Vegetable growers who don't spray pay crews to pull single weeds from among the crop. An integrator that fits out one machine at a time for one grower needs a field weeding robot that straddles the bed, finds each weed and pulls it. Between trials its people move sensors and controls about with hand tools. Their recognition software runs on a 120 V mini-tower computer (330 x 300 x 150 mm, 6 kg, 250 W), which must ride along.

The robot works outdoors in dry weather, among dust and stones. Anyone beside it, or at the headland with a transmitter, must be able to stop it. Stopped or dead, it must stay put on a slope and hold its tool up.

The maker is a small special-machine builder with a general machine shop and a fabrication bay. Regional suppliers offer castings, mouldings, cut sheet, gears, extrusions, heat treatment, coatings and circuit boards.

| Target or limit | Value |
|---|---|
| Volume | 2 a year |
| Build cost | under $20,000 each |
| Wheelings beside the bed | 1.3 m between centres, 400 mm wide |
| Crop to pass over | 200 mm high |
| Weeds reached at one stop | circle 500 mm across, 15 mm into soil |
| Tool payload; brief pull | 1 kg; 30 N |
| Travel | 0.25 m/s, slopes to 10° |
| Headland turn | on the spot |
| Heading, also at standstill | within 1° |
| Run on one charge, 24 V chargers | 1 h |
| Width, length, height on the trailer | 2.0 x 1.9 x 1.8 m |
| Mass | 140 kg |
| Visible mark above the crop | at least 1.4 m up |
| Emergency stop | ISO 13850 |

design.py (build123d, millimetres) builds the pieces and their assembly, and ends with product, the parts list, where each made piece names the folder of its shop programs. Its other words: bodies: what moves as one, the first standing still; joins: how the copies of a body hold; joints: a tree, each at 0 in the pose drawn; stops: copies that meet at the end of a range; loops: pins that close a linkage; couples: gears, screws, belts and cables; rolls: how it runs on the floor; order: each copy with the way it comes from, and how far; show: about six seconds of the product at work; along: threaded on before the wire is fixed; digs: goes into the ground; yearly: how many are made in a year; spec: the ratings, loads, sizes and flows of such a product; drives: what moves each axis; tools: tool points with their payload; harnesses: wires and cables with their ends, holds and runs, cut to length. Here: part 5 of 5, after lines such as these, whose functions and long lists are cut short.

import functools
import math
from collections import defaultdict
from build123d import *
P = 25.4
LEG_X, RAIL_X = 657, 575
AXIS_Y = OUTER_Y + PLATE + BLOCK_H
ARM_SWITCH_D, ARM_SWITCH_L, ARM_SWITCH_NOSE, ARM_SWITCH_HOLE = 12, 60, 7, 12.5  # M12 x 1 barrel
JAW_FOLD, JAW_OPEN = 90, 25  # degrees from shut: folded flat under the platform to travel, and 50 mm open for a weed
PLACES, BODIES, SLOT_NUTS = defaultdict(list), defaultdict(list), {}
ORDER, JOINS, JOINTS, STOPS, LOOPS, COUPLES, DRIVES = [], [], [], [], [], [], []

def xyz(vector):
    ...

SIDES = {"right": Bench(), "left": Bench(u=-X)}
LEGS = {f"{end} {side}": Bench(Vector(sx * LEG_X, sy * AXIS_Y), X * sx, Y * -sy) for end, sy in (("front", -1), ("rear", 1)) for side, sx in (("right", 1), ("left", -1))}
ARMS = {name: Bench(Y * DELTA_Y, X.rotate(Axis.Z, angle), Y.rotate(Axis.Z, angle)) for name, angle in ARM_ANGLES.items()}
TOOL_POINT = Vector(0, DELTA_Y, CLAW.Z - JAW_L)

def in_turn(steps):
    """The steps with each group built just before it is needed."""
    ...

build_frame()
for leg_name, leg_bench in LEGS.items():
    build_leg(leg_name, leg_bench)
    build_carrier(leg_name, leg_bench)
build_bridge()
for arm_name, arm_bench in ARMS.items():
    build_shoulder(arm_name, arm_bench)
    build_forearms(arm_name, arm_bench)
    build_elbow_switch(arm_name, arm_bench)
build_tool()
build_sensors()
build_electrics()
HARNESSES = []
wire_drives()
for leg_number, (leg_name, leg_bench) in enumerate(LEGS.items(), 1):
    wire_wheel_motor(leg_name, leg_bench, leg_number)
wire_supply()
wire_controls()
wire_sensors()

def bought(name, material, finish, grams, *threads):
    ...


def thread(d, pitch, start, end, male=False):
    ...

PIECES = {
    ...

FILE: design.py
    "Inverter strap": bought("hook-and-loop webbing strap 38 x 1200", "fabric", "#2b2724 fabric", 52),
    "Tie mount": bought("self-adhesive cable tie mount 19 x 19", "PA6", "white plastic", 0.7),
    "Tie block": bought("quarter-turn cable tie clip for T-slot profile, slot 6", "PA6", "light grey plastic", 1),
    "Brace band": bought("PVC insulating tape 15 mm, three turns", "PVC", "black plastic", 0.8),
    "Pole plug": bought("tube end plug or cap, plug for tube dia. 25 x 1-2.5", "polyethylene", "black plastic", 2.9),
    "Slot nut": bought("T-slot nut for profile, slot 6, M5, slide-in, steel", "mild steel", "zinc steel", 4, thread(5, 0.8, (0, 0, 0.9), (0, 0, -4))),
    **{name: bought(f"T-slot nut for profile, slot 6, {holes} x M5 at 25.4, slide-in, steel", "mild steel", "zinc steel", 9 * holes - 5,
                    *[thread(5, 0.8, (x, 0, 0.9), (x, 0, -4)) for x in (P * (k - (holes - 1) / 2) for k in range(holes))]) for holes, name in ((2, "Double slot nut"), (3, "Triple slot nut"))},
    "Parallel key": bought("parallel key DIN6885 A 5 x 5 x 16, steel C45", "steel C45", "bright steel", 3),
    "Long spring pin": bought("slotted spring pin ISO 8752 6 x 40, heavy duty", "spring steel", "blackened steel", 5.5),
    "Earth washer": bought("serrated lock washer DIN 6798 A M5", "spring steel", "zinc steel", 0.3),
    "Spring pin": bought("slotted spring pin ISO 8752 6 x 32, heavy duty", "spring steel", "blackened steel", 4.3),
    "Dowel pin": bought("hardened dowel pin ISO8734 4 m6 x 16", "steel", "bright steel", 1.6),
    "Jaw pin": bought("slotted spring pin ISO 8752 2 x 16, heavy duty", "stainless spring steel", "stainless steel", 0.24),
    "Jaw bush": bought("wrapped composite bush 6 x 8 x 10", "mild steel strip with sintered bronze and PTFE lining", "tin-plated steel", 1.65),
    "Button screw M5x8": {"bought": "ISO7380 M5x8"},
    "Button screw M5x10, nylon patch": {"bought": "ISO7380 M5x10", "finish": "blackened steel"},
    "Button screw M5x12, thread lock": {"bought": "ISO7380 M5x12", "finish": "blackened steel"},
    "Button screw M5x16": {"bought": "ISO7380 M5x16"},
    "Button screw M5x20, thread lock": {"bought": "ISO7380 M5x20"},
    "Button screw M5x30": {"bought": "ISO7380 M5x30"},
    "Button screw M6x16": {"bought": "ISO7380 M6x16"},
    "Button screw M6x40": {"bought": "ISO7380 M6x40"},
    "Flag screw, thread lock": {"bought": "ISO7380 M6x8"},
    "Cap screw M3x10, thread lock": {"bought": "ISO4762 M3x10"},
    "Cap screw M3x16": {"bought": "ISO4762 M3x16"},
    "Cap screw M3x16, thread lock": {"bought": "ISO4762 M3x16"},
    "Cap screw M4x8, nylon patch": {"bought": "ISO4762 M4x8"},
    "Cap screw M4x12, thread lock": {"bought": "ISO4762 M4x12"},
    "Cap screw M4x40, thread lock": {"bought": "ISO4762 M4x40"},
    "Cap screw M5x12": {"bought": "ISO4762 M5x12"},
    "Cap screw M5x16, nylon patch": {"bought": "ISO4762 M5x16"},
    "Cap screw M5x20, thread lock": {"bought": "ISO4762 M5x20"},
    "Cap screw M5x25, thread lock": {"bought": "ISO4762 M5x25"},
    "Cap screw M5x30, thread lock": {"bought": "ISO4762 M5x30"},
    "Cap screw M6x25": {"bought": "ISO4762 M6x25"},
    "Cap screw M6x50, thread lock": {"bought": "ISO4762 M6x50"},
    "Countersunk screw M6x20, thread lock": {"bought": "ISO10642 M6x20", "finish": "blackened steel"},
    "Set screw M3x5, thread lock": {"bought": "ISO4026 M3x5"},
    "Set screw M6x6, thread lock": {"bought": "ISO4026 M6x6"},
    "Set screw M6x16, thread lock": {"bought": "ISO4026 M6x16"},
    "Tapping screw 3.5x9.5": {"bought": "TAPPING 3.5x9.5"},
    "Tapping screw 3.5x16": {"bought": "TAPPING 3.5x16"},
    "Flange bolt M10x40": bought("hex flange bolt M10 x 40, class 8.8, zinc plated, DIN 6921", "steel, class 8.8", "zinc steel", 37.7, thread(10, 1.5, (0, 0, -3), (0, 0, -40), True)),
    "Clinch nut M5": {"bought": "CLINCH M5"},
    "Lock nut M10": {"bought": "ISO7040 M10"},
    "Lock nut M12": {"bought": "ISO7040 M12"},
    "Jam nut M8": {"bought": "ISO4035 M8"},
    "Switch nut": {"bought": "ISO4035 M8x1"},
    "Elbow switch nut": bought("thin sensor nut M12 x 1, 17 across, 4 high", "brass", "chrome", 4.5, thread(ARM_SWITCH_D, 1, (0, 0, 0), (0, 0, 4))),
    "Large washer M6": bought("large or penny washer ISO7093 M6, 18 x 1.6, zinc steel", "steel", "zinc steel", 2.8),
    "Washer M12": {"bought": "ISO7089 M12"},
}


SPOT_TURN = round(math.degrees(math.atan2(AXIS_Y, LEG_X)), 1)  # every axle points at the robot's middle


def steer(angle):
    """Front and rear wheels turned against each other, left and right likewise: a turn on the spot."""
    return {name + " steering": -angle * bench.u.cross(bench.v).Z for name, bench in LEGS.items()}


def reach(front, right, left):
    return {"front shoulder": front, "right shoulder": right, "left shoulder": left}


product = {
    "name": "Field weeding robot with delta arm",
    "yearly": 2,
    "pieces": PIECES,
    "bodies": dict(BODIES),
    "joins": JOINS,
    "joints": JOINTS,
    "stops": STOPS,
    "loops": LOOPS,
    "couples": COUPLES,
    "drives": DRIVES,
    "tools": [{"on": "Claw case-1", "at": xyz(TOOL_POINT), "payload_kg": 1}],
    "rolls": {"along": [0, -1, 0], "wheels": [[name + " wheel", f"Tyre-{k}"] for k, name in enumerate(LEGS, 1)]},
    "digs": ["Claw jaw-1", "Claw jaw-2"],
    "harnesses": HARNESSES,
    "order": in_turn(ORDER),
    "show": [
        {"move": {"roll": 350}, "seconds": 1.3},
        {"move": {**reach(2, 16, 16), "claw": JAW_FOLD - JAW_OPEN}, "seconds": 0.7},
        {"move": reach(11, 25, 25), "seconds": 0.5},
        {"move": {"claw": JAW_FOLD}, "seconds": 0.4},
        {"move": reach(0, -30, 16), "seconds": 0.9},
        {"move": {"claw": JAW_FOLD - JAW_OPEN}, "seconds": 0.4},
        {"move": {**reach(0, 0, 0), "claw": 0, **steer(SPOT_TURN)}, "seconds": 1.1},
        {"move": steer(0), "seconds": 1},
    ],
    "spec": {"grams": 115000, "volts": 24, "watts": 550, "run_hours": 1, "use": "outdoor"},  # dry weather only: computer and deck are open
}
